**CNC gantry router with safety bumpers**

**Who needs it**
- Joinery, sign and plastics shops that cut sheet goods and have no floor space for a fenced machine.
- The first machines go to three pilot shops. Details will change after each, so nothing may lock the shape early.
- Volume: 40 a year.

**What it must do**
- Cut wood, plastic and composite sheets up to 2,600 x 1,500 mm. Work with its clamps may be 60 mm high.
- Hold sheets flat by the shop's own vacuum pump, without wasting suction on bare table.
- Cut at up to 15 m/min, with up to 1,000 N on the cutter, to within 0.2 mm.
- Change between at least six tools unattended. Tools weigh up to 3 kg.
- Bear a 1,500 N stack anywhere on the table.

**People**
- Operators walk beside the bed while it runs. Anyone there whom the gantry touches, in either direction, must not be crushed.
- Standards: ISO 19085-3, ISO 13850.

**Limits**
- Floor space 4.8 x 3.2 m, height 2.65 m, with everything at full travel. Cabinet and pump stand apart.
- Mass 2,100 kg at most, for a 2.5 t forklift.

**What it connects to**
- Tool holders: ISO 7388-1 size 30.
- Mains: 400 V three-phase, 10 kW without pump and dust extraction.
- Compressed air at 6 bar.
- Vacuum at 0.8 bar under the atmosphere, through a 76 mm pipe.
- Dust hose DN 140, 148 mm outside, from overhead.

**Cost**
- Parts and labour: 38,000 euros per machine at 40 a year.

**Design reasoning**

## What the numbers ask for

Two loads govern. The cutter pushes with 1,000 N from any side, at any place on the table. And the gantry must stop within the give of its bumpers. The second sets the speed, so I settle it early.

## Which part moves, and on what

| Choice | Taken | Rejected | Why |
|---|---|---|---|
| Long axis | Gantry moves over a fixed table | Table moves under a fixed gantry | A 2,600 sheet would sweep 5,200 mm; the floor allows 4,800 |
| Long drive | Rack and pinion on both sides | Ball screws | A 32 mm screw 3.3 m long whips at about 390 rpm: 8 m/min with a 20 mm lead, and 15 is asked |
| Rail seats | Steel-filled epoxy cast on welded bars against a ground master | Milling the welded bed and beam | A 3.9 m weldment needs a portal mill and transport for each machine; the cost aim decides |
| Tool store | Rides behind the beam | Stands at the bed's end | From the far end, a change would cost up to 10 s of travel each way at 0.3 m/s |

## Stopping before the foam runs out

Each gantry end carries a frame with two curved sensing strips. Low pads beside the bed meet the legs, 495 to 585 mm above the floor. The front ones stand 50 mm ahead of the hood's nose; on rods 62 mm shorter the nose would lead by 12 and meet a walker first.

I limit the gantry to 18 m/min, or 0.3 m/s. With 30 ms from contact to braking it runs on 9 mm. Two drives of 5,300 N then stop about 600 kg in 3 mm; I allow 4. That makes 13 mm, and the 32 mm foam gives 16 after its contact has closed. At 45 m/min the 30 ms alone would take 22 mm.

Crossways the carriage's drive could run at 45 m/min, but I limit it to 18 as well: 9 mm, and 1 more to stop 140 kg, stay within the same foam.

## A bed and beam that stay straight

The bed is welded from tube. Its side beams are 304.8 deep with 6.35 walls, on legs 1,465 apart. Half the gantry, 3 kN at mid-span, bends one by 0.02 mm.

The gantry beam is a closed tube, 203.2 x 152.4 x 7.94, between uprights 1,964 apart. At mid-span 1,000 N bends it by 0.04 mm. The cutter works 362 mm below the beam's middle, so twist adds 0.02 mm there. Guides, uprights and slide add their own.

Resin 3 mm thick behind the bed's guide blocks takes up the error in the gantry's span, so that no block is sprung.

## Force on each axis

The three cutting axes use size 25 profile rails and 1.3 kW servos of 8.3 N m, one on each side for the gantry. For 2 m/s² plus the cut:

- **Along the bed:** with the head at one end, that side carries slightly more than the whole cut, since the head overhangs the rack, plus the carriage and half the gantry: 1,010 + 280 + 460 = 1,750 N. Its servo gives 8.3 x 10 / 0.0318, less losses, 2,450 N. At the 5,300 N limit the gearbox sees 170 of its 230 N m.
- **Across:** 1,000 + 280 = 1,280 N of 2,450.
- **Vertical:** 1,000 N of cut, 470 of weight and 100 to accelerate make 1,570 N. A 25 x 10 ball screw through a 1:1 belt gives 4,500. The motor has a brake, since the screw would run back. A torn or released belt would still let the 47 kg slide drop, so the screw needs a spring-applied brake of its own, for 0.75 N m plus a margin. A sensor on the screw must close it as soon as the screw stops following the motor. Still to be worked out are a longer screw and a seat for the brake over the belt, since the screw ends 3 mm above its pulley with 33 free under the cover, then the sensor's target and a way for both leads.

## Holding the sheet

Four table plates make four vacuum zones, each 730 mm long with its own valve. Feeders 22 x 15 gather the grooves to a port.

A feeder leaves 10.4 mm of plate midway between supports 289 mm apart. If 500 mm of width bears the 1,500 N, less the port's recess, the stress is about 14 MPa, low for phenolic laminate.

The spindle starts only with 0.4 bar under the atmosphere in the manifold. With friction of 0.3, resisting 1,000 N then takes 0.083 m², a part about 290 mm square. The spoilboard's own pressure loss makes that larger, and has to be measured.

## Tools and dust

Eight forks stand on a 250 mm radius. The carousel slides 220 mm forward under the beam to the spindle. Stored cutters reach 90 mm below the gauge line and pass 75 mm over the spoilboard, which allows work 60 high.

The hood rides on two guide rods and two air cylinders with rod locks. Its port is 139.5 outside, for the DN 140 hose, which two collars on the mast clamp.

## What each family is made of

| Pieces | Material | Process, and what it asks |
|---|---|---|
| Bed, beam, bumper frames | Mild steel S235 tube | Sawn, drilled, welded; bows rolled the easy way |
| Uprights, tray brackets, lugs | S235 plate and flat bar | Laser-cut or sawn flat, then welded |
| Skirts, end panels, covers | DC01 sheet, 2.28 | Laser-cut, folded or rolled; skirts in halves for a 3 m brake |
| Carriage, slide and top plates, nut housing | Aluminium 6061-T6 | Milled; light where it moves |
| Table plates | Phenolic laminate | Routed |
| Tool forks | Acetal | Milled, with slit fingers that snap |
| Guide bushes | Phosphor bronze | Turned and reamed |

Nothing here needs a mould or die. Servos, gearboxes, rails, racks, ball screw, spindle, cylinders, indexer, valves and sensing strips are bought.

## Cables and hoses

Two keyed sockets and a 12-way air coupling sit at the rear of the left side. One chain runs along the bed to the left foot. Cables climb inside the upright and beam. A second chain follows the carriage and a third arches over the mast to the head. The beam's chain bends at 75 mm, 7.5 diameters of the 10 mm power cables, so these must be chain-rated.

## Building and servicing it

1. Weld and coat the bed, cast its seats and level it.
2. Fit valves and suction hoses while the top is open, then the table.
3. Add skirts, end panels, rails, racks and chain trays.
4. Stand the uprights on their blocks; fit the gearboxes from outside.
5. Bolt on the beam, square and dowel it, then inject the resin behind the blocks. Set the gearboxes' mesh in their slots. Add the beam's rails and rack, and the magazine.
6. Build up carriage, ball screw, slide, spindle and hood.
7. Add mast, chains, cables and bumpers; prove the stop circuit.

Screwed covers open the foot drives, belt and beam ends; at the beam ends the bumper frame comes off first. The vertical motor slides in its slots to release the belt. Before that, take out the tool, raise the hood and run the slide down onto its buffers, or it drops.

## Check against the brief

- **Sheet size:** met. The table is 2,920 x 1,690, and the cutter's centre covers it all.
- **60 mm work:** met, with 75 under stored cutters that reach 90. The holder's nut takes 50 of the 90, so a cut can be 40 deep.
- **Vacuum by area:** not met yet. Four valves shut off whole zones, but a 1,500 mm sheet against its stops leaves 160 mm of grooves under bare spoilboard beside it in every open one, and a 2,600 mm length leaves 290 mm beyond its end in the last. Airtight strips must cover both, or the zones be split further, both along and across. Parts under about 290 mm square need lighter cuts or tabs.
- **15 m/min:** met, 18 along and 18 across.
- **1,000 N cut:** met by the three axes' drives. On a 12 mm cutter it can take 6 N m, which the spindle gives only for a short time: 3.6 rated, 7 at its peak. Lasting cuts thus miss the target, at 600 N up to 12,000 rpm and 300 N at 24,000, where 4.5 kW gives only 1.8 N m. Does the buyer need more? That takes a heavier spindle, of about 7.5 kW for 12,000 rpm or 15 for 24,000, and the 10 kW worked out again.
- **0.2 mm:** to be tested.
- **Six tools:** met, eight forks.
- **3 kg tools:** met by the vertical drive; the forks' hold on them is to be tested.
- **1,500 N stack:** met, about 14 MPa in the table plate, and 18 in a joist that bears it all at mid-span.
- **Nobody crushed beside the bed; both standards:** not met while carriage, hood and magazine go unsensed and a torn belt can drop the slide; after that to be tested, above all the 30 ms and the push on the body.
- **Floor space and height:** met, 4.31 x 2.88 m and 2.37 m.
- **Mass:** met on the estimate of 1,850 kg; to be weighed.
- **10 kW:** to be tested. All motors at full rating add up to 9.9 kW before losses, though they don't run so together.
- **Connections:** met for tool holder, vacuum pipe and dust hose. Mains and air come through the cabinet, which is still to be designed.
- **Shape not locked early:** met, except that the ground master fixes the rail spacing.
- **Cost:** not costed; parts and labour must be added up against the 38,000 euros before release. Cast seats, stock tube, flat laser-cut plate and one servo and guide size serve it.

Weak spots I can't accept: nothing senses a person in the way of the carriage, over the table or up to 0.2 m beyond the bed's sides. The hood isn't sensed either, and someone who leans over the table can meet it before any pad. Nor is the magazine, whose arm reaches 60 mm further back than the rear pads. All three need contact strips with the bumpers' foam, on the carriage's sides clear of its end stops, round the hood up to just short of its rear corners, where stored tools pass, and across the magazine's back, all wired into the same stop circuit. Still to be worked out: what holds the magazine's strip behind the stored tools, how the others also cover the slide and spindle, which stand in front of the carriage's side plates, how a lead follows the hood's 220 mm lift, and how the leads get through the carriage's chain, whose 15 places are all taken. The model below has neither these strips nor the screw's brake with its sensor, and no machine may be released before they are in.

One I accept: the bumpers also hold the gantry and carriage to 18 m/min, although their drives could run at 45.

design.py (build123d, millimetres) builds the pieces and their assembly, and ends with product, the parts list, where each made piece names the folder of its shop programs. Its other words: bodies: what moves as one, the first standing still; joins: how the copies of a body hold; joints: a tree, each at 0 in the pose drawn; stops: copies that meet at the end of a range; couples: gears, screws, belts and cables; cables: drawn only; order: each copy with the way it comes from, and how far; show: about six seconds of the product at work; carries: the load of its use; yearly: how many are made in a year; spec: the ratings, loads, sizes and flows of such a product; drives: what moves each axis; tools: tool points with their payload. Part 1 of 6:

FILE: design.py
"""Moving-gantry CNC router with contact bumpers: X along the bed, Y across it, Z up."""

import math
from functools import cache

from build123d import *


# Stock: the shop's inch sizes
SHEET = 2.28
PLATE_5, PLATE_6, PLATE_10, PLATE_13, PLATE_16, PLATE_19, PLATE_25, PLATE_32 = 4.76, 6.35, 9.53, 12.7, 15.88, 19.05, 25.4, 31.75
# The bed and beam are too long for the shop's mills. Their rail and rack seats are cast in steel-filled epoxy on welded bars,
# against a ground master that holds them flat, parallel and at their distance to 0.02
PAD_BAR, BEDDING, BEDDING_W, SHOULDER = 12.7, 3, 31, 4
PAD = PAD_BAR + BEDDING
BEND_R, WELD_GAP = 2.5, 0.5
CLEAR = {3: 3.4, 4: 4.5, 5: 5.5, 6: 6.6, 8: 9, 10: 11, 12: 13.5}
PITCH = {3: 0.5, 4: 0.7, 5: 0.8, 6: 1, 8: 1.25, 10: 1.5, 12: 1.75, 20: 2.5}
SINK_D, SINK_DEEP = 11, 7  # counterbore for M6 cap screws
WASHER = {5: (10, 5.3, 1), 6: (12, 6.4, 1.6), 8: (16, 8.4, 1.6)}  # ISO 7089

# Size 25 profile rail and block (ISO 12090)
RAIL_W, RAIL_H, RAIL_PITCH, RAIL_SEAT = 23, 22, 60, 13
BLOCK_W, BLOCK_L, GUIDE_H, BLOCK_GRID = 48, 84, 40, 35
# Module 2 helical rack and 30-tooth pinion, drawn to their pitch lines without teeth
RACK_W, RACK_H, RACK_PITCH, RACK_HOLE = 24, 22, 125, 10
PINION_R, GEAR_RATIO = 31.83, 10
# 130 servo flange: pilot 110, four M8 on a 145 circle, shaft 22
SERVO, SERVO_PILOT, SERVO_GRID, SERVO_SHAFT, SERVO_SHAFT_L, SERVO_FLANGE = 130, 110, 102.5, 22, 57, 12
SERVO_L, BRAKE_SERVO_L = 170, 230
# Size 115 planetary gearbox for rack drives: pilot 90, square flange with four slots for M8 on a 130 circle, keyed shaft 32
GEAR_FLANGE, GEAR_FLANGE_T, GEAR_D, GEAR_PILOT, GEAR_GRID, GEAR_SHAFT, GEAR_SHAFT_L, GEAR_JOURNAL = 115, 12, 100, 90, 92, 32, 60, 40
GEAR_L, ANGLE_AXIS, ANGLE_RISE, ANGLE_NECK = 130, 87.5, 170, 72
MESH_PLAY = 3  # a gearbox slides by this in its slots to set the pinion's mesh; its screws face away from the rack
# ISO 6432 air cylinder, bore 25, nose M22 x 1.5, rod M10 x 1.25, with a rod lock ahead of its barrel
STROKE, PISTON, NOSE_THREAD, NOSE_L, NOSE_NUT, AIR_PORT, LOCK_W, LOCK_L = 220, 12, 22, 22, (32, 11), 9, 38, 48
ROD_L, CYLINDER_END, CYLINDER_L = 275 + LOCK_L, 20 + LOCK_L, 272 + LOCK_L
SENSOR_Z, SENSOR_EAR = (CYLINDER_END + 2, CYLINDER_END + STROKE + 10), 5
SENSOR_BANDS = [(-20, SENSOR_Z[0] + 15), (-20, SENSOR_Z[1] - 15)]  # y and z of each band's screw
BUFFER_L, Z_BUFFER, AXIS_BUFFER = 20, (25, 6, 8), (40, 8, 10)  # diameter, stud and its length
# End stops: 5,300 N on a buffer pulls an M10 with 11.6 kN on X and 5.6 kN on Y, of the 33 kN that it bears
STOP_BLOCK, STOP_SCREWS = {"X": (25.4, 50.8), "Y": (76.2, 31.75)}, {"X": [(0, -14), (0, 14)], "Y": [(-26, 0), (14, 0)]}
STOP_H, STOP_BUFFER = 79, 55.5
SWITCH_D, RACK_SWITCH_REACH, Z_SWITCH_REACH, LEAD_WAY, HOSE_WAY, OIL_WAY, EARTH_LUG = 12, 36.5, 33.5, 22, 16, 6, (20, 1.6)
CHAIN_W, CHAIN_H, CHAIN_LINK, TONGUE, TONGUE_T, TONGUE_SCREW = 70, 40, 50, 36, 4, 28
SHOE_L, SHOE_T, SHOE_PLAY = 50, 8, 0.1
TRAY_W, X_TRAY_H, Y_TRAY_H, TRAY_SCREW, BRACKET_W = 150, 60, 45, 52, 50.8
BRACKET_ROWS, TRAY_GAP = {"X": (-13, 13), "Y": (0,)}, 1  # the X tray is in two lengths, which meet on the middle bracket
POWER_D, ENCODER_D, HEAD_D, LEAD_D, HOSE_D, SLOT = 10, 7, 8, 4, 6, 10.2  # cables and hoses, and their pitch in a chain
SLOTS = [(SLOT * (k - (count - 1) / 2), SLOT * level) for level, count in ((-1, 4), (0, 5), (1, 4)) for k in range(count)] + [(20, -7.5), (-20, -7.5)]

# Bed, in the machine's frame
BED_L, BED_TOP, BED_HALF, SKIRT_HALF = 3890, 730, 850, 900
SIDE, SIDE_L = (101.6, 304.8, 6.35), 3852
SQUARE, JOIST, STRETCHER = (101.6, 101.6, 6.35), (50.8, 101.6, 4.76), (76.2, 76.2, 4.76)
SIDE_Z, SIDE_Y = BED_TOP - SIDE[1] / 2, BED_HALF - SIDE[0] / 2
CROSS_L = 2 * (BED_HALF - SIDE[0])
TIE_X, TIE_L, TIE_BOTTOM, FOOT_Y, FOOT_PAD = (480, 1945, 3410), 1670, 108, 560, 76.2
TIE_TOP = TIE_BOTTOM + SQUARE[1]
LEG_L, STRETCHER_L = BED_TOP - SIDE[1] - TIE_TOP, TIE_X[1] - TIE_X[0] - SQUARE[0]
TABLE_X, ZONES, ZONE_L, TABLE_W = 120, 4, 730, 1690  # between its switches the cutter reaches from 87 to 3,046
TABLE_SCREW_X, TABLE_SCREW_Y = 25, (-690, -230, 230, 690)
GRID, GRID_LINES, GROOVE_W, GROOVE_DEEP = 50, (14, 33), 6.35, 5
FEEDER_W, FEEDER_DEEP = 22, 15  # four arms of 330 mm2 lead to each port
PORT_X, PORT_D, PORT_BORE, PORT_FLANGE, PORT_FLANGE_T, PORT_L = 175, 50, 42, 63, 3, 45
ZONE_X = [TABLE_X + ZONE_L * (k + 0.5) for k in range(ZONES)]
MANIFOLD_L, INLET_D, INLET_L, VALVE_H, VALVE_TAIL, VALVE_GRID, RISER_D, CLIP_AT = 3100, 76.2, 90, 128, 42, (90, 56), 60, 18
MANIFOLD_TOP = TIE_TOP + SQUARE[1]
VACUUM_SWITCH_X, VACUUM_THREAD, VACUUM_STUD_L, VACUUM_SWITCH_H = 3250, 10, 8, 55  # M10 x 1, on the manifold under the rear deck
RISER_L = 288
X_PAD_X, X_PAD_Z = (92, 3798), (478, 605)
X_SEAT = BED_HALF + PAD
X_RAIL_L, X_RAIL_Z, X_RACK_X, X_RACK_L, X_STOP_Z = 3600, 502, 2098, 3125, 510
X_TRAVEL = (-10, 2990)
SKIRT_BOTTOM, SKIRT_SCREW_Z, SKIRT_SCREW_X = 110, 466, (100, 530, 960, 1390, 1820)
SKIRT_LINE = [(838, SKIRT_BOTTOM), (860, SKIRT_BOTTOM), (SKIRT_HALF, 420), (BED_HALF + SHEET, 450), (BED_HALF + SHEET, 476)]
END_LINE = [(TABLE_X - 0.5, BED_TOP + SHEET), (0, BED_TOP + SHEET), (-52, 400), (130, SKIRT_BOTTOM), (165, SKIRT_BOTTOM)]
END_RADII, CHEEK_X, CHEEK_Z = (BEND_R, 780, BEND_R), 90, (424, 726)
SHEET_STOP_X, SHEET_STOP_Z, SHEET_STOP_SCREW, SHEET_STOP_LIFT = (195, 1095, 2010, 2895), 670, 24, 40
FRONT_STOP, FRONT_STOP_D, FRONT_STOP_FOOT, FLANK_STOP_FOOT, STOP_PIN_TOP = (TABLE_X - 18, -560), 30, -80, -45, 754  # a stop at the front edge sets the sheet along the bed
BED_BUTTON, BUTTON_D = (45, 660), 22  # a stop button at each end of the left flank
SPOILBOARD = 19  # the user lays it on the table; the vacuum draws through it, and the cutter runs into it
X_TRAY_X, X_TRAY_Y, X_CHAIN_R, X_CHAIN_FIXED, BED_EARTH_Y = (450, 3435), 1005, 125, 2260, 910
INLET_BOX, INLET_BOX_X, INLET_BOX_SCREW, PLATE_INSET, ENTRY_HOLE, ENTRY_SPREAD = (127, 152.4, 4.76), (3235, 3385), (100, 70), 3, 80, 1.5
SOCKET_Y, SOCKET_Z, SOCKET_HOLE, SOCKET_GRID = 28, INLET_BOX[1] / 2, (36, 112), (32, 130)  # size 24B panel housings
AIR_SOCKET_Z, AIR_SOCKET_D, AIR_SOCKET_SCREW, AIR_SOCKET_TAIL, SOCKET_PLATE_H = 182, 44, 32, 20, 215
# The module of each cable, by its place in the chain: motors in the inner socket, signals in the outer
POWER_MODULES = {0: POWER_D, 1: POWER_D, 4: ENCODER_D, 5: POWER_D, 9: POWER_D, 10: POWER_D}
SIGNAL_MODULES = {2: ENCODER_D, 3: ENCODER_D, 8: ENCODER_D, 11: ENCODER_D, 6: HEAD_D, 7: POWER_D}
EARTH_SLOT, BED_LEADS = 13, [(y, 29) for y in (-16, -8, 0, 8, 16)]

# Gantry, in its own frame: x = 0 on the beam's face, z = 0 on its underside
GANTRY = Pos(295, 0, 1035)
BEAM, BEAM_L = (152.4, 203.2, 7.94), 2600
FOOT_IN = X_SEAT + GUIDE_H + BEDDING  # resin behind the blocks takes up the welded bed's and uprights' errors
FOOT_OUT = FOOT_IN + PLATE_19
FOOT_X, FOOT_Z, UPRIGHT_TOE, UPRIGHT_TOP = (-145, 465), (-585, -415), -95, -2 * PLATE_16
WEB_W, RIB_Y, RIB_BOTTOM, FOOT_SHELF_END = 127, 1075, -625, 245
UPRIGHT_OUT = FOOT_OUT + WEB_W
UPRIGHT_LINE = [(BEAM[0], FOOT_Z[1]), (BEAM[0], UPRIGHT_TOP), (0, UPRIGHT_TOP), (UPRIGHT_TOE, FOOT_Z[1])]
X_BLOCK_X, X_BLOCK_Z = (-95, 405), X_RAIL_Z - GANTRY.position.Z
X_PINION = (315, X_PAD_Z[1] - RACK_H - PINION_R - GANTRY.position.Z)
X_SWITCHES = [(x, X_PAD_Z[1] - RACK_HOLE - GANTRY.position.Z) for x in (230, 396)]  # home and far limit: each runs off an end of the rack 20 before the buffers
X_OIL = (245, -470)
HEAD_PLATE, UPRIGHT_Y, BEAM_BOLT_GRID, DOWEL_D, DOWEL_SLIP, CABLE_HOLE, UPRIGHT_HOLE = (162, 228), 982, (102, 192), 8, 8.03, 50, 70
COVER_SCREW_Z, COVER_BOTTOM, COVER_WAY, RIB_WAY_Z = (-590, -440), -630, (90, 1045), -560
Y_RAIL_Z, Y_RAIL_L, Y_PAD_W, Y_PAD_L, Y_RACK_L, Y_TRAVEL = (31, 172), 2160, 31.75, 2330, 2000, 930
Y_PINION_X, Y_RACK_SEAT = 160, BEAM[1] + PAD
Y_RACK_X = Y_PINION_X - PINION_R - RACK_H
HAND_HOLE, HAND_HOLE_SCREWS = ((60, 140), (32, 171)), [(100, 20), (100, 183)]  # in each end of the beam, to lay the cables
Y_TRAY_X, Y_TRAY_Y, Y_BRACKET_Y, Y_CHAIN_R, Y_CHAIN_FIXED = 285, (-1000, 200), (-850, 50), 75, 100
REAR_Z, BEAM_EXIT_Y, GANTRY_BOX_Y, GANTRY_BOX_Z, VALVES_Y, OILER_Y, BUTTON_Y, UNIT_SCREW, BEAM_EARTH_Z = 100, 260, 400, 143, 820, -1090, 1220, 45, 170

# Bumpers
FRAME_TOP, BOW_R, BOW, STRIP_T, STRIP_RAIL, CAP_INSET = 323, 890, (50.8, 127, 3.175), 40, 8, 1.5
FRONT_BOW, REAR_BOW = (258, 54.5), (-295, 36)  # x of the centre, degrees of arc
STRIP_SCREW_AT = (0.2, 0.5, 0.8)
ARM, POST, DIAGONAL = (BOW[1], 63.5, 3.175), (76.2, 50.8, 4.76), (BOW[1], 38.1, 3.175)
POST_X, POST_BOLT_Z, POST_SLEEVE, LEAD_HOLE, BOW_WAY = 43, (50, 153), (15.875, 2.4), 340, 1.9
FRAME_IN = BEAM_L / 2 + PLATE_13 + SHEET
PAD_Z, PAD_Y, PAD_SIZE, CARRIER_H, PAD_SCREW_Y = -495, 1155, (60, 350, 90), 76.2, (-45, 135)
PAD_ROD_Y, PAD_ROD_D, PAD_ROD_L, PAD_BOLT, PAD_FLANGE_W = 1000, 22.225, 351, 26, 32  # the front pads stand 50 ahead of the hood's nose

# Carriage and slide, in the gantry's frame with y = 0 on the spindle's axis
HEAD_Y, Z_TRAVEL = -734, (-265, 20)  # buffer to buffer; 250 of it are worked, down to where the collet is 10 over the spoilboard
HEAD = GANTRY * Pos(0, HEAD_Y, 0)
CARRIAGE_BACK = -PAD - GUIDE_H
CARRIAGE_FRONT = CARRIAGE_BACK - PLATE_25
CARRIAGE_HALF, CARRIAGE_Z, GUIDE_Y = 136.5, (-5, 585), 88
RISER, RISER_BAR, Z_RAIL_L, Z_RAIL_MID, Z_BLOCK_Z = (18.5, 31.75), 19.05, 580, 285, (302, 495)
Z_SEAT = CARRIAGE_FRONT - RISER[0]
SLIDE_BACK = Z_SEAT - GUIDE_H
SLIDE_FRONT = SLIDE_BACK - PLATE_19
SLIDE_HALF, SLIDE_Z = 130, (155, 545)
SCREW_X, SCREW_D, SCREW_LEAD = (CARRIAGE_FRONT + SLIDE_BACK) / 2, 25, 10
NUT_D, NUT_GRID, NUT_HOUSING, NUT_SCREW_Y, NUT_SCREW_Z = 40, (36, 36), (57.15, 69.85, 50), 27, (9, 24)  # DIN 69051 nut
FOOT_BLOCK, FOOT_BLOCK_SCREW, FOOT_BUFFER_Y, FOOT_CLEAR, FOOT_BEARING = (50.8, 104, 31.75), 42, 30, 25, (15, 32, 9)  # 6002
FOOT_SEAT = FOOT_BEARING[2] + 1.5  # the bearing floats as the screw warms
NUT_Z = FOOT_BLOCK[2] + BUFFER_L - Z_TRAVEL[0]
THRUST_BEARING, THRUST_CLEAR, CAP_D, CAP_GRID, SPACER = (17, 40, 24), 33, 68, 38, (23, 6)  # 7203 pair
TOP_X, TOP_HALF, TOP_SCREW_Y, TOP_BUFFER = (-165, 95), 82, (-62, -32, 32, 62), (-150, 68)
TOP_Z = CARRIAGE_Z[1] + PLATE_32
THRUST_SEAT = THRUST_BEARING[2] - 0.1  # the cap clamps the outer rings
THRUST_Z = TOP_Z - THRUST_SEAT
CAP_Z = THRUST_Z + THRUST_BEARING[2]
BELT_CENTRES, BELT_W, PULLEY_D, PULLEY_SEAT, BELT_Z = 132.5, 15, 49.8, 14, 641.5  # 425-5M belt on 32 teeth
BELT_SET, BELT_SLOT = (-6, 2), 10  # the motor slides in to take the belt off, and out to tension it
KEYS, KEY_SPAN = {PULLEY_SEAT: 5, SERVO_SHAFT: 6}, (2, 22)  # DIN 6885
Z_MOTOR_X = SCREW_X + BELT_CENTRES
COVER_TOP, COVER_RIM, COVER_SCREW = 702, 597, (38, 606)
SHELF_Z = Y_RACK_SEAT + GUIDE_H + BEDDING
SHELF_END, SHELF_TAB, SHELF_SCREW_X, SHELF_EARTH = 230, (330, 60, 110), (-20, 60, 160), (200, 100)
Y_SWITCHES = [(Y_RACK_X + RACK_HOLE, y) for y in (-110, 110)]  # home and far limit, 40 before the buffers
GUARD_FRONT, GUARD_W, GUARD_LOW, GUARD_SCREW_Y, Y_OIL_Z = 136, 110, 214, 36, 232
SIDE_LINE = [(-144, 255), (192, 255), (192, 583), (87, COVER_TOP), (-144, COVER_TOP)]
SIDE_SCREW_Z, SIDE_WINDOWS, SIDE_WINDOW_D, Z_SWITCH = (310, 400, 490), [(108, 564), (108, 440)], 32, (-123, 533)
SIDE_PORTS, SIDE_PORT_D, SIDE_SLOT, SIDE_SPARES = [(42, 607), (42, 485)], 22, ((20, 556), 45, 14), [(-6, 443), (5, 685), (55, 685)]  # spare holes take options
MAST_ARM = (50.8, 63.5, 3.175)
MAST_X, MAST_POST, MAST_Z, MAST_SCREW_Z, MAST_ARM_X = -30, (50.8, 50.8, 6.35), (490, 1092), (520, 600), (-374, 366)
MAST_Y, MAST_TOP = CARRIAGE_HALF - MAST_POST[1] / 2, MAST_Z[1] + MAST_ARM[1]
GUSSET, GUSSET_HOLE = (178, 200), (45, 56, 45)
COLLAR_X, COLLAR_D, COLLAR_Z, COLLAR_GAP, YOKE_X = (-479, 471), 152.4, (918, 1337), 4, (45, 135)
LUG, LUG_Y, LUG_Z = 28, 7, (990, 1265)
Z_CHAIN_X, Z_CHAIN_R, Z_CHAIN_ARCH, Z_CHAIN_W, Z_CHAIN_SCREW, CHAIN_SHELF_Z = -318, 205, 1085, 60, 40, 925
SPINDLE, NOSE_D, NOSE_Z, SPINDLE_Z, SPINDLE_FOOT, FAN_GRID, FAN_SINK = 118, 100, 60, (160, 465, 555), (14, 82), 82, 50
SPINDLE_X, SPINDLE_SCREW_Y, SPINDLE_SCREW_Z = SLIDE_FRONT - SPINDLE / 2, 71, (200, 370, 430)
# ISO 7388-1 (DIN 69871) size 30 holder, from its gauge line: 7:24 taper, 50 flange, 60 degree gripper groove
TAPER, HOLDER_FLANGE, HOLDER_FLANGE_Z = (31.75, 17.8, 47.8), 50, (-19.1, -3.2)
GRIP_Z, GRIP_D, GRIP_W, GRIP_FLANK = -11.1, 44.3, 3.75, 30
CUTTER_D, CUTTER_REACH = 12, 90
BOX, BOX_LID, BOX_WALL, BOX_Z, BOX_SCREW, BOX_WAY, LID_GRID, LID_GRIP = (85, 130, 130), 15, 3, 465, (45, -35), 44, 112, 9
BACK_SEAL, BOX_BEAM_WAY, CHAIN_SEAL, SMALL_SEAL, MAGAZINE_WAY, FAN_WAY = 28, 25, 44, 16, (30, 40), (-BOX_WAY, 12)
BOARD, BOARD_GRID, STANDOFF_L = (70, 100, 1.6), (60, 90), 8
HOOD_BRACKET, HOOD_BRACKET_W, HOOD_Y, HOOD_SCREW_Z = (101.6, 76.2, 9.525), 44, 107, (205, 235)
HOOD_TOP, HOOD_X, HOOD_HALF, BAND_H, BRUSH_BOTTOM, HOOD_PORT_X, HOOD_PORT_L = -67, (-405, -145), 130, 40, -155, -440, 182
HOOD_PORT_D = 139.5  # for a DN 140 hose, 148 outside, which the mast's collar clamps
HOOD_BRACKET_TOP = HOOD_TOP + ROD_L - CYLINDER_END
GUIDE_ROD_X, GUIDE_ROD_D, GUIDE_ROD_L, BUSH, HOOD_CYLINDER_X = -195, 15.875, 298, (21, 28, 27), -238
BRUSH_SCREW_X, BRUSH_SCREW_Z = (-380, -185), -100

# Tool magazine, in the gantry's frame with y = 0 on the carousel's axis
MAGAZINE = GANTRY * Pos(0, 570, 0)
# Stored cutters clear the spoilboard by 75: the machine is rated for work up to 60 high, and the magazine for tools up to CUTTER_REACH.
POCKETS, POCKET_R, DISC_R, FORK_SCREW, FORK = 8, 250, 205, (-60, 15), (-75, 20, 62)
FORK_BARB, FORK_FLARE, FORK_PLAY, FORK_SLIT_L, FORK_SLIT = 0.5, 15, 0.1, 29, (-33, 18.5, 5)  # the slit's end, middle and width
CAROUSEL_X, DISC_Z = SPINDLE_X + POCKET_R + STROKE, -121
CARRIER_Z, CARRIER_X, CARRIER_HALF = -20, (176, 570), 80
MAGAZINE_SEAT = CARRIER_Z + PLATE_10 + GUIDE_H
MAGAZINE_BLOCK_X, MAGAZINE_RAIL_X, MAGAZINE_RAIL_L, MAGAZINE_END = (425, 534), 368, 420, 590  # the pull studs pass between the blocks' screws
RODLESS_X, RODLESS_W, RODLESS_CAP, RODLESS_SCREW, SLIDER, SLIDER_SCREW = (165, 585), 41, 20, 13, (60, 24, 22), 18  # beside the arm, inside the bumpers' line
MAGAZINE_ARM, INDEXER, INDEXER_GRID, DISC_GRID, DISC_PILOT = (76.2, 76.2, 6.35), 130, 104, 50, 40
# The indexer's cable and the brake's hose roll in one loop between a clip on the arm's side and a clip on the carrier
CLIP_BORE, CLIP_D, CLIP_W, CLIP_REACH, CLIP_TAB = ENCODER_D + LEAD_D, 14, 12, 15, 1.6
ARM_CLIP, LOOP_SPARE = (395, 87), 15
CARRIER_CLIP = (ARM_CLIP[0] + STROKE / 2, -50)

WAYS = {"+X": (1, 0, 0), "-X": (-1, 0, 0), "+Y": (0, 1, 0), "-Y": (0, -1, 0), "+Z": (0, 0, 1), "-Z": (0, 0, -1)}
SIDES = (-1, 1)  # right, left
CUT = Mode.SUBTRACT


# ---------------------------------------------------------------- patterns and features

def half(size, middle=0):
    return middle - size / 2, middle + size / 2


def row(length, pitch, middle=0):
    """As many evenly spaced places as the length takes."""
    count = round(length / pitch)
    return [middle + pitch * (k - (count - 1) / 2) for k in range(count)]


def square(a, b=None, centres=((0, 0),)):
    """The corners of an a x b pattern about each centre."""
    return [(u + du, v + dv) for u, v in centres for du in half(a) for dv in half(b or a)]


def point(axis, along, across):
    u, v = across
    return {"X": (along, u, v), "Y": (u, along, v), "Z": (u, v, along)}[axis]


def facing(way, along, across=(0, 0), x=None):
    """A place whose z points the given way."""
    return Location(Plane(origin=point(way[1], along, across), z_dir=WAYS[way], x_dir=WAYS[x or ("+Y" if way[1] == "X" else "+X")]))


def block(x, y, z, mode=Mode.ADD):
    with Locations((sum(x) / 2, sum(y) / 2, sum(z) / 2)):
        Box(abs(x[1] - x[0]), abs(y[1] - y[0]), abs(z[1] - z[0]), mode=mode)


def rounds(axis, centres, d, span, mode=Mode.ADD):
    with Locations(*[facing("+" + axis, sum(span) / 2, c) for c in centres]):
        Cylinder(d / 2, abs(span[1] - span[0]), mode=mode)


def holes(axis, centres, d, span):
    rounds(axis, centres, d, span, CUT)


def tapped(axis, centres, d, face, deep):
    """Blind threads from a face, with three pitches of core hole under them; deep is signed."""
    holes(axis, centres, d, (face, face + deep))
    holes(axis, centres, round(d - PITCH[d], 1), (face, face + deep + math.copysign(3 * PITCH[d], deep)))


def sunk(axis, centres, face, deep):
    """M6 clearance holes, counterbored from a face; deep is signed."""
    holes(axis, centres, CLEAR[6], (face, face + deep))
    holes(axis, centres, SINK_D, (face, face + math.copysign(SINK_DEEP, deep)))


def lead_in(centre, d, face):
    """A 0.5 chamfer at the upper mouth of an upright bore."""
    with Locations((*centre, face - 0.25)):
        Cone(d / 2, d / 2 + 0.5, 0.5, mode=CUT)


def prism(sketch, axis, span, mode=Mode.ADD):
    """Extrudes a sketch that is drawn in the two other axes."""
    plane = {"X": Plane.YZ.offset(span[0]), "Y": Plane.XZ.offset(-span[0]), "Z": Plane.XY.offset(span[0])}[axis]
    extrude(plane * sketch, span[1] - span[0], dir=WAYS["+" + axis], mode=mode)


def outline(points, r=0):
    with BuildSketch() as s:
        with BuildLine():
            Polyline(*points, close=True)
        make_face()
        if r:
            fillet(s.vertices(), r)
    return s.sketch


def rectangle(u, v, r=0):
    return outline([(u[0], v[0]), (u[1], v[0]), (u[1], v[1]), (u[0], v[1])], r)


def octagon(size, corner):
    with BuildSketch() as s:
        Rectangle(size, size)
        chamfer(s.vertices(), corner)
    return s.sketch


def tube(w, h, wall, centre=(0, 0)):
    """Hollow section, with corners of twice the wall."""
    with BuildSketch() as s, Locations(centre):
        RectangleRounded(w, h, 2 * wall)
        RectangleRounded(w - 2 * wall, h - 2 * wall, wall, mode=CUT)
    return s.sketch


def ring(d, bore):
    with BuildSketch() as s:
        Circle(d / 2)
        Circle(bore / 2, mode=CUT)
    return s.sketch


def spun(profile, mode=Mode.ADD):
    """Revolves (diameter, z) points about z."""
    revolve(Plane.XZ * outline([(d / 2, z) for d, z in profile]), Axis.Z, mode=mode)


def sheet_side(points, radii, t, depth):
    """The edges of a bent line, at a depth into a sheet t thick that lies to its left; radii are inside radii."""
    points = [Vector(p) for p in points]
    ways = [(b - a).normalized() for a, b in zip(points, points[1:])]
    lefts = [Vector(-w.Y, w.X) for w in ways]
    edges, last = [], points[0] + lefts[0] * depth
    for k, r in enumerate(radii):
        turn = math.atan2(ways[k].cross(ways[k + 1]).Z, ways[k].dot(ways[k + 1]))
        back = (r + t * (turn > 0)) * math.tan(abs(turn) / 2)
        start, end = points[k + 1] - ways[k] * back + lefts[k] * depth, points[k + 1] + ways[k + 1] * back + lefts[k + 1] * depth
        edges += [Edge.make_line(last, start), Edge.make_tangent_arc(start, ways[k], end)]
        last = end
    return edges + [Edge.make_line(last, points[-1] + lefts[-1] * depth)]


def folded(points, radii=None, t=SHEET):
    """Section of a bent sheet."""
    near, far = (sheet_side(points, radii or [BEND_R] * (len(points) - 2), t, depth) for depth in (0, t))
    return Face(Wire([*near, *far, Edge.make_line(near[0] @ 0, far[0] @ 0), Edge.make_line(near[-1] @ 1, far[-1] @ 1)]))


def channel(span, base, rim):
    """Section of a U, by its outside sizes: its web at base, its legs reaching to rim."""
    a, b = span if rim > base else span[::-1]
    return folded([(a, rim), (a, base), (b, base), (b, rim)])


def inside_end_panel(gap):
    """All that lies behind the end panel's curve."""
    edges = sheet_side(END_LINE[1:4], END_RADII[1:2], SHEET, SHEET + gap)
    corners = [edges[-1] @ 1, (BED_L, 0), (BED_L, BED_TOP + 50), edges[0] @ 0]
    return Face(Wire([*edges, *(Edge.make_line(a, b) for a, b in zip(corners, corners[1:]))]))


def rolled_shell(d, length, gap):
    """A collar rolled from sheet, its seam toward -x."""
    with BuildPart() as p:
        sweep_angle = 360 - math.degrees(gap / (d / 2))
        start = Rot(0, 0, -sweep_angle / 2) * Plane.XZ.location
        revolve(start * rectangle((d / 2 - SHEET, d / 2), (0, length)), Axis.Z, sweep_angle)
    return p.part


# ---------------------------------------------------------------- bed

SHEET_STOP_HOLES = [(x + dx - BED_L / 2, SHEET_STOP_Z - SIDE_Z) for x in SHEET_STOP_X for dx in half(2 * SHEET_STOP_SCREW)]
X_RAIL_HOLES = [(x, X_RAIL_Z) for x in row(X_RAIL_L, RAIL_PITCH, BED_L / 2)]
X_RACK_HOLES = [(x, X_PAD_Z[1] - RACK_HOLE) for x in row(X_RACK_L, RACK_PITCH, X_RACK_X)]
X_STOP_X = [GANTRY.position.X + FOOT_X[k] + X_TRAVEL[k] + s * (BUFFER_L + STOP_BLOCK["X"][0] / 2) for k, s in enumerate(SIDES)]
TABLE_HOLES = [(s * (ZONE_L / 2 - TABLE_SCREW_X), y) for s in SIDES for y in TABLE_SCREW_Y]
DECK_X = (TABLE_X + ZONES * ZONE_L, BED_L - TABLE_X)
FRONT_STOP_HOLES = [(FRONT_STOP[0], y) for y in half(2 * SHEET_STOP_SCREW, FRONT_STOP[1])]
VALVE_AT = [(x + PORT_X - BED_L / 2, 0) for x in ZONE_X]
VACUUM_SWITCH_AT = [(VACUUM_SWITCH_X - BED_L / 2, 0)]
GRID_X, GRID_Y = (row(n * GRID, GRID) for n in GRID_LINES)
FEEDER_L = (2 * GRID_X[-2], 2 * GRID_Y[-2])


@cache
def make_side_beam():
    wall = (-SIDE[0] / 2, -SIDE[0] / 2 + SIDE[2])
    with BuildPart() as p:
        prism(tube(*SIDE), "X", half(SIDE_L))
        holes("Y", [(s * x, SKIRT_SCREW_Z - SIDE_Z) for s in SIDES for x in SKIRT_SCREW_X] + SHEET_STOP_HOLES, 6, wall)
        holes("Y", [(x - BED_L / 2, SHEET_STOP_Z - SIDE_Z) for x in SHEET_STOP_X], HOSE_WAY, half(SIDE[0]))  # hoses and leads
    return p.part


@cache
def make_cross_member():
    with BuildPart() as p:
        prism(tube(*SQUARE), "Y", half(CROSS_L))
        holes("Z", [(s * TABLE_SCREW_X, y) for s in SIDES for y in TABLE_SCREW_Y], 6, (0, SQUARE[1]))
    return p.part


@cache
def make_front_member():
    """The first cross member, which holds the front stop."""
    middle, *screws = [(x - TABLE_X, y) for x, y in (FRONT_STOP, *FRONT_STOP_HOLES)]
    with BuildPart() as p:
        add(make_cross_member())
        holes("Z", [middle], FRONT_STOP_D + 2, (0, SQUARE[1]))
        holes("Z", [middle], HOSE_WAY, (-SQUARE[1], 0))
        holes("Z", screws, 6, (0, SQUARE[1]))
    return p.part


@cache
def make_joist():
    with BuildPart() as p:
        prism(tube(*JOIST), "Y", half(CROSS_L))
        holes("X", [(0, 0)], 8, (0, JOIST[0]))  # vent
    return p.part


@cache
def make_tie():
    with BuildPart() as p:
        prism(tube(*SQUARE), "Y", half(TIE_L))
        holes("Z", [(0, s * FOOT_Y) for s in SIDES], 22, (-SQUARE[1], 0))  # for the feet's spindles
    return p.part


@cache
def make_leg():
    with BuildPart() as p:
        prism(tube(*SQUARE), "Z", (0, LEG_L))
        holes("X", [(0, LEG_L / 2)], 8, (0, SQUARE[0]))  # vent
    return p.part


@cache
def make_stretcher():
    with BuildPart() as p:
        prism(tube(*STRETCHER), "X", half(STRETCHER_L))
        holes("Z", [(0, 0)], 8, (-STRETCHER[1], 0))  # vent
    return p.part


@cache
def make_foot_pad():
    with BuildPart() as p:
        prism(rectangle(half(FOOT_PAD), half(FOOT_PAD), 5), "Z", (-PLATE_19, 0))
        holes("Z", [(0, 0)], 20, (-PLATE_19, 0))
    return p.part


@cache
def make_levelling_foot():
    with BuildPart() as p:
        spun([(0, 0), (100, 0), (100, 10), (40, 22), (20, 22), (20, 139), (18, 140), (0, 140)])
        prism(hexagon(24), "Z", (22, 36))
    return p.part


@cache
def make_x_rail_pad():
    with BuildPart() as p:
        block(X_PAD_X, half(PAD_BAR), X_PAD_Z)
        holes("Y", X_RAIL_HOLES + X_RACK_HOLES, 6, half(PAD_BAR))
        holes("Y", [(x, X_STOP_Z + dz) for x in X_STOP_X for _, dz in STOP_SCREWS["X"]], 10, half(PAD_BAR))
    return p.part


@cache
def make_end_panel():
    (_, _), (low, _), (_, knee) = SKIRT_LINE[:3]
    with BuildPart() as p:
        prism(folded(END_LINE, END_RADII), "Y", half(2 * SKIRT_HALF))
        for s in SIDES:
            lean = [(s * SKIRT_HALF, knee), (s * low, SKIRT_BOTTOM + 5), (s * low, 0), (s * SKIRT_HALF, 0)]
            prism(outline(lean), "X", (-100, 200), CUT)
        holes("Z", [(TABLE_X - TABLE_SCREW_X, y) for y in TABLE_SCREW_Y], CLEAR[6], (BED_TOP, BED_TOP + SHEET))
    return p.part


@cache
def make_front_panel():
    with BuildPart() as p:
        add(make_end_panel())
        holes("Z", [FRONT_STOP], FRONT_STOP_D + 2, (BED_TOP, BED_TOP + SHEET))
        holes("Z", FRONT_STOP_HOLES, CLEAR[6], (BED_TOP, BED_TOP + SHEET))
    return p.part


@cache
def make_cheek():
    with BuildPart() as p:
        prism(rectangle((-50, CHEEK_X), CHEEK_Z), "Y", half(SHEET))
        prism(inside_end_panel(0), "Y", half(SHEET), Mode.INTERSECT)
    return p.part


@cache
def make_button_cheek():
    with BuildPart() as p:
        add(make_cheek())
        holes("Y", [BED_BUTTON], BUTTON_D + 0.5, half(SHEET))
    return p.part


@cache
def make_bed_button():
    with BuildPart() as p:
        spun([(0, -12), (BUTTON_D, -12), (BUTTON_D, 0), (30, 0), (30, 6), (22, 6), (22, 16), (40, 18), (40, 26), (26, 32), (0, 32)])
    return p.part


@cache
def make_button_contacts():
    with BuildPart() as p:
        rounds("Z", [(0, 0)], 34, (0, 38))
        holes("Z", [(0, 0)], BUTTON_D, (0, 14))
    return p.part


@cache
def make_skirt_left():
    """Half of a flank: the brake is 3,000 long, so the skirt has a seam at its middle"""
    with BuildPart() as p:
        prism(folded(SKIRT_LINE), "X", (8, BED_L / 2 - 0.5))
        prism(inside_end_panel(1), "Y", (0, 2 * SKIRT_HALF), Mode.INTERSECT)
        block((0, END_LINE[-1][0] + 25), (0, SKIRT_HALF), (0, SKIRT_BOTTOM + 8), CUT)
        holes("Y", [(BED_L / 2 - x, SKIRT_SCREW_Z) for x in SKIRT_SCREW_X], CLEAR[6], (BED_HALF, BED_HALF + SHEET))
    return p.part


@cache
def make_skirt_right():
    return mirror(make_skirt_left(), Plane.XZ)


@cache
def make_rear_deck():
    with BuildPart() as p:
        prism(rectangle(half(DECK_X[1] - DECK_X[0] - 1), half(TABLE_W), 2), "Z", (0, SHEET))
        holes("Z", TABLE_HOLES, CLEAR[6], (0, SHEET))
    return p.part


@cache
def make_table_plate():
    """One vacuum zone: a grid of grooves, and a cross of deep feeders that gathers them to the port."""
    rim = RectangleRounded(2 * GRID_X[-1] + GROOVE_W, 2 * GRID_Y[-1] + GROOVE_W, GROOVE_W / 2).wire()
    island = Rectangle(GRID - GROOVE_W, GRID - GROOVE_W).wire()
    grooves = Face(rim, [at * island for at in GridLocations(GRID, GRID, GRID_LINES[0] - 1, GRID_LINES[1] - 1)])
    with BuildPart() as p:
        block(half(ZONE_L - 0.5), half(TABLE_W), (-PLATE_25, 0))
        holes("Z", TABLE_HOLES, CLEAR[6], (-PLATE_25, 0))
        holes("Z", TABLE_HOLES, WASHER[6][0] + 1, (-SINK_DEEP - WASHER[6][2], 0))
        holes("Z", [(PORT_X, 0)], PORT_D, (-PLATE_25, 0))
        holes("Z", [(PORT_X, 0)], PORT_FLANGE + 1, (-FEEDER_DEEP - PORT_FLANGE_T, 0))
        with BuildSketch():
            SlotCenterToCenter(FEEDER_L[0], FEEDER_W)
            with Locations((PORT_X, 0)):
                SlotCenterToCenter(FEEDER_L[1], FEEDER_W, rotation=90)
        extrude(amount=-FEEDER_DEEP, mode=CUT)
        extrude(grooves, -GROOVE_DEEP, mode=CUT, clean=False)
    return p.part


@cache
def make_zone_gasket():
    with BuildPart() as p:
        with BuildSketch():
            RectangleRounded(2 * GRID_X[-1] + GROOVE_W, 2 * GRID_Y[-1] + GROOVE_W, GROOVE_W / 2)
            Rectangle(2 * GRID_X[-1] - GROOVE_W, 2 * GRID_Y[-1] - GROOVE_W, mode=CUT)
        extrude(amount=7)
    return p.part


PORT_PROFILE = [(PORT_D - 1.1, -PORT_L), (PORT_D - 0.1, -PORT_L + 0.5), (PORT_D - 0.1, 0), (PORT_FLANGE, 0), (PORT_FLANGE, PORT_FLANGE_T)]


@cache
def make_vacuum_port():
    with BuildPart() as p:
        spun([(PORT_BORE, -PORT_L), *PORT_PROFILE, (PORT_BORE, PORT_FLANGE_T)])
    return p.part


@cache
def make_riser_hose():
    with BuildPart() as p:
        prism(ring(RISER_D, PORT_D - 0.5), "Z", (0, RISER_L))
    return p.part


@cache
def make_hose_clip():
    with BuildPart() as p:
        rounds("Z", [(0, 0)], RISER_D + 1.6, half(12))
        rounds("Y", [(RISER_D / 2 + 5, 0)], 11, half(24))  # worm
        holes("Z", [(0, 0)], RISER_D, half(12))
    return p.part


@cache
def make_zone_valve():
    with BuildPart() as p:
        prism(rectangle(half(VALVE_GRID[0] + 20), half(VALVE_GRID[1] + 20), 10), "Z", (0, 12))
        spun([(0, 12), (66, 12), (66, 40), (84, 52), (84, VALVE_H - 10), (74, VALVE_H), (PORT_D, VALVE_H), (PORT_D, VALVE_H + VALVE_TAIL), (0, VALVE_H + VALVE_TAIL)])
        rounds("Y", [(0, 85)], 36, (0, 70))
        block((-75, 75), (70, 140), (50, 120))
        holes("Z", [(0, 0)], PORT_D, (0, VALVE_H - 10))
        holes("Z", [(0, 0)], PORT_BORE, (0, VALVE_H + VALVE_TAIL))
        holes("Z", square(*VALVE_GRID), CLEAR[6], (0, 12))
    return p.part


@cache
def make_manifold():
    with BuildPart() as p:
        prism(tube(*SQUARE), "X", half(MANIFOLD_L))
        holes("Z", VALVE_AT, PORT_D, (0, SQUARE[1]))
        holes("Z", square(*VALVE_GRID, VALVE_AT), 6, (0, SQUARE[1]))  # their screws are set with thread sealant
        holes("Z", VACUUM_SWITCH_AT, VACUUM_THREAD, (0, SQUARE[1]))  # and so is the switch
    return p.part


@cache
def make_vacuum_switch():
    with BuildPart() as p:
        spun([(0, -VACUUM_STUD_L), (VACUUM_THREAD, -VACUUM_STUD_L), (VACUUM_THREAD, 0), (22, 0), (22, VACUUM_SWITCH_H), (0, VACUUM_SWITCH_H)])
        prism(hexagon(24), "Z", (0, 20))
        holes("Z", [(0, 0)], 3, (-VACUUM_STUD_L, 10))  # up to its diaphragm
    return p.part


@cache
def make_manifold_end():
    with BuildPart() as p:
        prism(rectangle(half(SQUARE[0] - 6), half(SQUARE[1] - 6), 10), "Z", (0, PLATE_5))
    return p.part


@cache
def make_inlet_plate():
    with BuildPart() as p:
        add(make_manifold_end())
        holes("Z", [(0, 0)], INLET_D - 7, (0, PLATE_5))
    return p.part


@cache
def make_inlet_pipe():
    with BuildPart() as p:
        prism(ring(INLET_D, INLET_D - 6.35), "Z", (0, INLET_L))
    return p.part


def flank_unit(top):
    """The body of a unit that is screwed to the bed's flank; y = 0 on the flank."""
    with BuildPart() as p:
        prism(rectangle((-16, 16), (0, 32), 4), "Z", (-58, top))
        block(half(2 * SHEET_STOP_SCREW + 16), (0, 8), (-12, 12))
        holes("Y", [(x, 0) for x in half(2 * SHEET_STOP_SCREW)], CLEAR[6], (0, 8))
    return p.part


@cache
def make_sheet_stop():
    with BuildPart() as p:
        add(flank_unit(40))
        rounds("X", [(16, 28)], 12, (-60, 0))  # air elbow and its throttle
        holes("Z", [(0, 16)], 20, (FLANK_STOP_FOOT, FLANK_STOP_FOOT + SHEET_STOP_LIFT + PISTON))
        holes("Z", [(0, 16)], 12.1, (FLANK_STOP_FOOT, 40))
    return p.part


@cache
def make_front_stop():
    """z = 0 under its flange."""
    with BuildPart() as p:
        prism(rectangle(half(32), half(2 * SHEET_STOP_SCREW + 16), 4), "Z", (0, 8))
        rounds("Z", [(0, 0)], FRONT_STOP_D, (FRONT_STOP_FOOT - 8, 0))
        holes("Z", [(0, y) for y in half(2 * SHEET_STOP_SCREW)], CLEAR[6], (0, 8))
        holes("Z", [(0, 0)], 20, (FRONT_STOP_FOOT, FRONT_STOP_FOOT + SHEET_STOP_LIFT + PISTON))
        holes("Z", [(0, 0)], 12.1, (FRONT_STOP_FOOT, 8))
    return p.part


@cache
def make_stop_pin(foot):
    """Down, it is just under the table's top; up, it reaches the top of a 19 sheet on the spoilboard. foot: its height above the floor."""
    length = round(STOP_PIN_TOP - foot)
    with BuildPart() as p:
        spun([(0, 0), (19.9, 0), (19.9, PISTON), (12, PISTON), (12, length - 1), (10, length), (0, length)])
    return p.part


@cache
def make_tool_setter():
    """Its anvil is level with a new spoilboard; the collet comes down to 5 above it."""
    with BuildPart() as p:
        add(flank_unit(40))
        rounds("Z", [(0, 16)], 28, (40, 93))
        rounds("Z", [(0, 16)], 20, (93, 105))
    return p.part


X_TRAY_SPANS = [(X_TRAY_X[0], TIE_X[1] - TRAY_GAP / 2), (TIE_X[1] + TRAY_GAP / 2, X_TRAY_X[1])]
BRACKET_HOLES = {axis: [(s * TRAY_SCREW, v) for v in rows for s in SIDES] for axis, rows in BRACKET_ROWS.items()}


def tray(axis, span, high, brackets, fixed):
    """A length of chain tray along x, with the holes that fall in it for its brackets and the chain's fixed end."""
    inside = lambda places: [(x - sum(span) / 2, y) for x, y in places if span[0] < x < span[1]]
    with BuildPart() as p:
        prism(channel(half(TRAY_W), 0, high), "X", half(span[1] - span[0]))
        holes("Z", inside([(x + dx, y) for x in brackets for y, dx in BRACKET_HOLES[axis]]), CLEAR[6], (0, SHEET))
        if anchor := inside([(fixed + TONGUE / 2, s * TONGUE_SCREW) for s in SIDES]):
            holes("Z", anchor, CLEAR[5], (0, SHEET))
    return p.part


@cache
def make_x_tray():
    """Deep enough to be trodden on between its brackets."""
    return tray("X", X_TRAY_SPANS[0], X_TRAY_H, TIE_X, X_CHAIN_FIXED)


@cache
def make_inlet_tray():
    with BuildPart() as p:
        add(tray("X", X_TRAY_SPANS[1], X_TRAY_H, TIE_X, X_CHAIN_FIXED))
        holes("Z", square(*INLET_BOX_SCREW, [((sum(INLET_BOX_X) - sum(X_TRAY_SPANS[1])) / 2, 0)]), CLEAR[6], (0, SHEET))
    return p.part


def tray_bracket(axis, reach, thick):
    with BuildPart() as p:
        prism(rectangle((-reach, TRAY_W / 2), half(BRACKET_W)), "Z", (-thick, 0))
        holes("Z", BRACKET_HOLES[axis], 6, (-thick, 0))
    return p.part


@cache
def make_x_tray_bracket():
    with BuildPart() as p:
        add(tray_bracket("X", 290, PLATE_19))  # 80 MPa under a 1,000 N foot
        holes("Z", [(BED_EARTH_Y - X_TRAY_Y, 0)], 6, (-PLATE_19, 0))  # earth
    return p.part


SOCKET_AT = [(s * SOCKET_Y, SOCKET_Z) for s in SIDES]
AIR_SOCKET_HOLES = [(s * AIR_SOCKET_SCREW, 0) for s in SIDES]
INLET_BOX_L, INLET_PLATE_W = INLET_BOX_X[1] - INLET_BOX_X[0], INLET_BOX[0] - 2 * PLATE_INSET


@cache
def make_inlet_box():
    """Shuts in the sockets' backs; z = 0 on the tray's floor."""
    with BuildPart() as p:
        prism(tube(*INLET_BOX, (0, SOCKET_Z)), "X", half(INLET_BOX_L))
        holes("Z", square(*INLET_BOX_SCREW), 6, (0, INLET_BOX[2]))  # their screws are set with thread sealant
    return p.part


@cache
def make_gland_plate():
    with BuildPart() as p:
        prism(rectangle(half(INLET_PLATE_W), (PLATE_INSET, INLET_BOX[1] - PLATE_INSET), 7), "X", (-PLATE_5, 0))
        holes("X", [(0, SOCKET_Z)], ENTRY_HOLE, (-PLATE_5, 0))
    return p.part


@cache
def make_socket_plate():
    """Closes the inlet box, and stands above it for the air coupling."""
    with BuildPart() as p:
        prism(rectangle(half(INLET_PLATE_W), (PLATE_INSET, SOCKET_PLATE_H), 7), "X", (0, PLATE_5))
        for y, z in SOCKET_AT:
            prism(rectangle(half(SOCKET_HOLE[0], y), half(SOCKET_HOLE[1], z), 3), "X", (0, PLATE_5), CUT)
        holes("X", [(0, AIR_SOCKET_Z)], AIR_SOCKET_D + 1, (0, PLATE_5))
        holes("X", square(*SOCKET_GRID, SOCKET_AT) + [(y, AIR_SOCKET_Z) for y, _ in AIR_SOCKET_HOLES], 4, (0, PLATE_5))
    return p.part


@cache
def make_air_socket():
    with BuildPart() as p:
        prism(rectangle(half(2 * AIR_SOCKET_SCREW + 14), half(AIR_SOCKET_D + 8), 8), "Z", (0, 5))
        rounds("Z", [(0, 0)], AIR_SOCKET_D, (-AIR_SOCKET_TAIL, 24))
        holes("Z", [(0, 0)], AIR_SOCKET_D - 5, (12, 24))
        block((16, 20), half(5), (12, 24))  # key
        holes("Z", AIR_SOCKET_HOLES, CLEAR[4], (0, 5))
    return p.part


@cache
def make_base_socket():
    with BuildPart() as p:
        prism(rectangle(half(45), half(140), 4), "Z", (0, 5))
        prism(rectangle(half(43), half(119), 5), "Z", (5, 28))
        block(half(34), half(105), (12, 28), CUT)
        block((12, 17), half(6), (12, 28))  # key
        holes("Z", square(*SOCKET_GRID), CLEAR[4], (0, 5))
    return p.part


# ---------------------------------------------------------------- guides, drives and other units

def hexagon(across):
    with BuildSketch() as s:
        RegularPolygon(across / 2, 6, major_radius=False)
    return s.sketch


def rail_section(play):
    side = [(RAIL_W / 2, 0), (RAIL_W / 2, 7), (8, 10), (8, 13), (RAIL_W / 2, 16), (RAIL_W / 2, RAIL_H)]
    side = [(y + play, z + play * (z == RAIL_H)) for y, z in side]
    return outline(side + [(-y, z) for y, z in reversed(side)])


@cache
def make_rail(length):
    centres = [(x, 0) for x in row(length, RAIL_PITCH)]
    with BuildPart() as p:
        prism(rail_section(0), "X", half(length))
        holes("Z", centres, 7, (0, RAIL_H))
        holes("Z", centres, SINK_D, (RAIL_SEAT, RAIL_H))
    return p.part


@cache
def make_block():
    with BuildPart() as p:
        block(half(58), half(BLOCK_W), (5.5, GUIDE_H))
        block(half(BLOCK_L), half(BLOCK_W - 2), (5.5, GUIDE_H - 1))  # ball returns and wipers
        prism(rail_section(0.04), "X", half(BLOCK_L), CUT)
        holes("Z", square(BLOCK_GRID), 6, (GUIDE_H - 10, GUIDE_H))
    return p.part


@cache
def make_rack(length):
    """Along x; the back at y = 0, the pitch line toward +y."""
    with BuildPart() as p:
        block(half(length), (0, RACK_H - 0.1), (0, RACK_W))
        sunk("Z", [(x, RACK_HOLE) for x in row(length, RACK_PITCH)], RACK_W, -RACK_W)
    return p.part


@cache
def make_rail_bedding(length):
    """The rail is pushed against the shoulder on the +y side, which is its datum."""
    with BuildPart() as p:
        block(half(length), half(BEDDING_W), (-BEDDING, 0))
        block(half(length), (RAIL_W / 2, BEDDING_W / 2), (0, SHOULDER))
        holes("Z", [(x, 0) for x in row(length, RAIL_PITCH)], CLEAR[6], (-BEDDING, 0))
    return p.part


@cache
def make_rack_bedding(length):
    with BuildPart() as p:
        block(half(length), (0, RACK_H - 0.1), (-BEDDING, 0))
        holes("Z", [(x, RACK_HOLE) for x in row(length, RACK_PITCH)], CLEAR[6], (-BEDDING, 0))
    return p.part


@cache
def make_block_bedding():
    """Injected once the gantry stands square on the bed, so that no block is sprung."""
    with BuildPart() as p:
        block(half(58), half(BLOCK_W), (GUIDE_H, GUIDE_H + BEDDING))
        holes("Z", square(BLOCK_GRID), CLEAR[6], (GUIDE_H, GUIDE_H + BEDDING))
    return p.part


KEY = ((-5, 5), (0, GEAR_SHAFT / 2 + 3), (-GEAR_SHAFT_L, -GEAR_SHAFT_L + RACK_W))  # DIN 6885, 10 x 8


@cache
def make_pinion():
    with BuildPart() as p:
        prism(ring(2 * PINION_R, GEAR_SHAFT - 0.04), "Z", KEY[2])
        block(*KEY, CUT)
    return p.part


def gear_output(inside):
    with BuildPart() as p:
        rounds("Z", [(0, 0)], GEAR_SHAFT, (-GEAR_SHAFT_L, 0))
        rounds("Z", [(0, 0)], GEAR_JOURNAL, (0, inside))
        block(*KEY)
    return p.part

def gear_input(length):
    """The clamping hub that takes the motor's shaft; z = 0 at the motor's flange."""
    with BuildPart() as p:
        rounds("Z", [(0, 0)], 40, (-length, -8))
        holes("Z", [(0, 0)], SERVO_SHAFT, (-SERVO_SHAFT_L - 1, 0))
    return p.part


def gear_nose(slot_way):
    """Pilot and flange; the slots lie at slot_way degrees, toward the rack."""
    rounds("Z", [(0, 0)], GEAR_PILOT, (-4, 0))
    prism(rectangle(half(GEAR_FLANGE), half(GEAR_FLANGE), 8), "Z", (0, GEAR_FLANGE_T))
    with BuildSketch(mode=Mode.PRIVATE) as slots, Locations(*square(GEAR_GRID)):
        SlotCenterToCenter(MESH_PLAY, CLEAR[8], rotation=slot_way)
    prism(slots.sketch, "Z", (0, GEAR_FLANGE_T), CUT)
    holes("Z", [(0, 0)], GEAR_SHAFT + 0.1, (-4, 0))


def servo_seat(axis, centre, face, hub):
    """The motor adaptor of a gearbox."""
    u, v = centre
    prism(rectangle(half(SERVO, u), half(SERVO, v), 8), axis, (face - 30, face))
    holes(axis, [centre], SERVO_PILOT + 0.05, (face - 7, face))
    holes(axis, [centre], 40.1, (face - hub, face))
    holes(axis, square(SERVO_GRID, centres=[centre]), 8, (face - 18, face))


@cache
def make_y_gearbox():
    with BuildPart() as p:
        rounds("Z", [(0, 0)], GEAR_D, (0, GEAR_L - 30))
        servo_seat("Z", (0, 0), GEAR_L, 70)
        gear_nose(0)
        holes("Z", [(0, 0)], GEAR_JOURNAL + 0.1, (0, GEAR_L - 70))
    return p.part


@cache
def make_y_gear_output():
    return gear_output(GEAR_L - 70.1)


@cache
def make_y_gear_input():
    return gear_input(70)


@cache
def make_x_gearbox():
    """Output along -z, motor along +y."""
    with BuildPart() as p:
        rounds("Z", [(0, 0)], GEAR_D, (0, ANGLE_AXIS + 45))
        rounds("Y", [(0, ANGLE_AXIS)], ANGLE_NECK, (0, ANGLE_RISE - 30))
        servo_seat("Y", (0, ANGLE_AXIS), ANGLE_RISE, ANGLE_RISE - 10)
        gear_nose(90)
        holes("Z", [(0, 0)], GEAR_JOURNAL + 0.1, (0, ANGLE_AXIS + 25.1))
    return p.part


@cache
def make_x_gear_output():
    return gear_output(ANGLE_AXIS + 25)


@cache
def make_x_gear_input():
    return gear_input(ANGLE_RISE - GEAR_JOURNAL / 2 - 0.1)


@cache
def make_servo(length):
    """Shaft along -z; the power and encoder plugs face +x."""
    with BuildPart() as p:
        prism(rectangle(half(SERVO), half(SERVO), 8), "Z", (0, SERVO_FLANGE))
        prism(octagon(SERVO - 6, 37), "Z", (SERVO_FLANGE, length - 30))
        rounds("Z", [(0, 0)], 100, (length - 30, length))
        rounds("Z", [(0, 0)], SERVO_PILOT, (-6, 0))
        rounds("X", [(0, length - 55)], 28, (0, 88))
        rounds("X", [(0, length - 16)], 20, (0, 76))
        holes("Z", square(SERVO_GRID), CLEAR[8], (0, SERVO_FLANGE))
        holes("Z", [(0, 0)], SERVO_SHAFT + 0.1, (-6, 0))
        holes("Z", [(0, 0)], 60.1, (0, length - 50))
    return p.part


@cache
def make_rotor(length):
    with BuildPart() as p:
        rounds("Z", [(0, 0)], SERVO_SHAFT, (-SERVO_SHAFT_L, 0))
        rounds("Z", [(0, 0)], 60, (0, length - 50.1))
    return p.part


def key_room(shaft, span, mode=CUT):
    """Where a square key lies, on the -x side of its shaft."""
    size = KEYS[shaft]
    block((-shaft / 2 - 0.4 * size, -shaft / 2 + 0.6 * size), half(size), span, mode)


@cache
def make_key(shaft):
    with BuildPart() as p:
        key_room(shaft, KEY_SPAN, Mode.ADD)
    return p.part
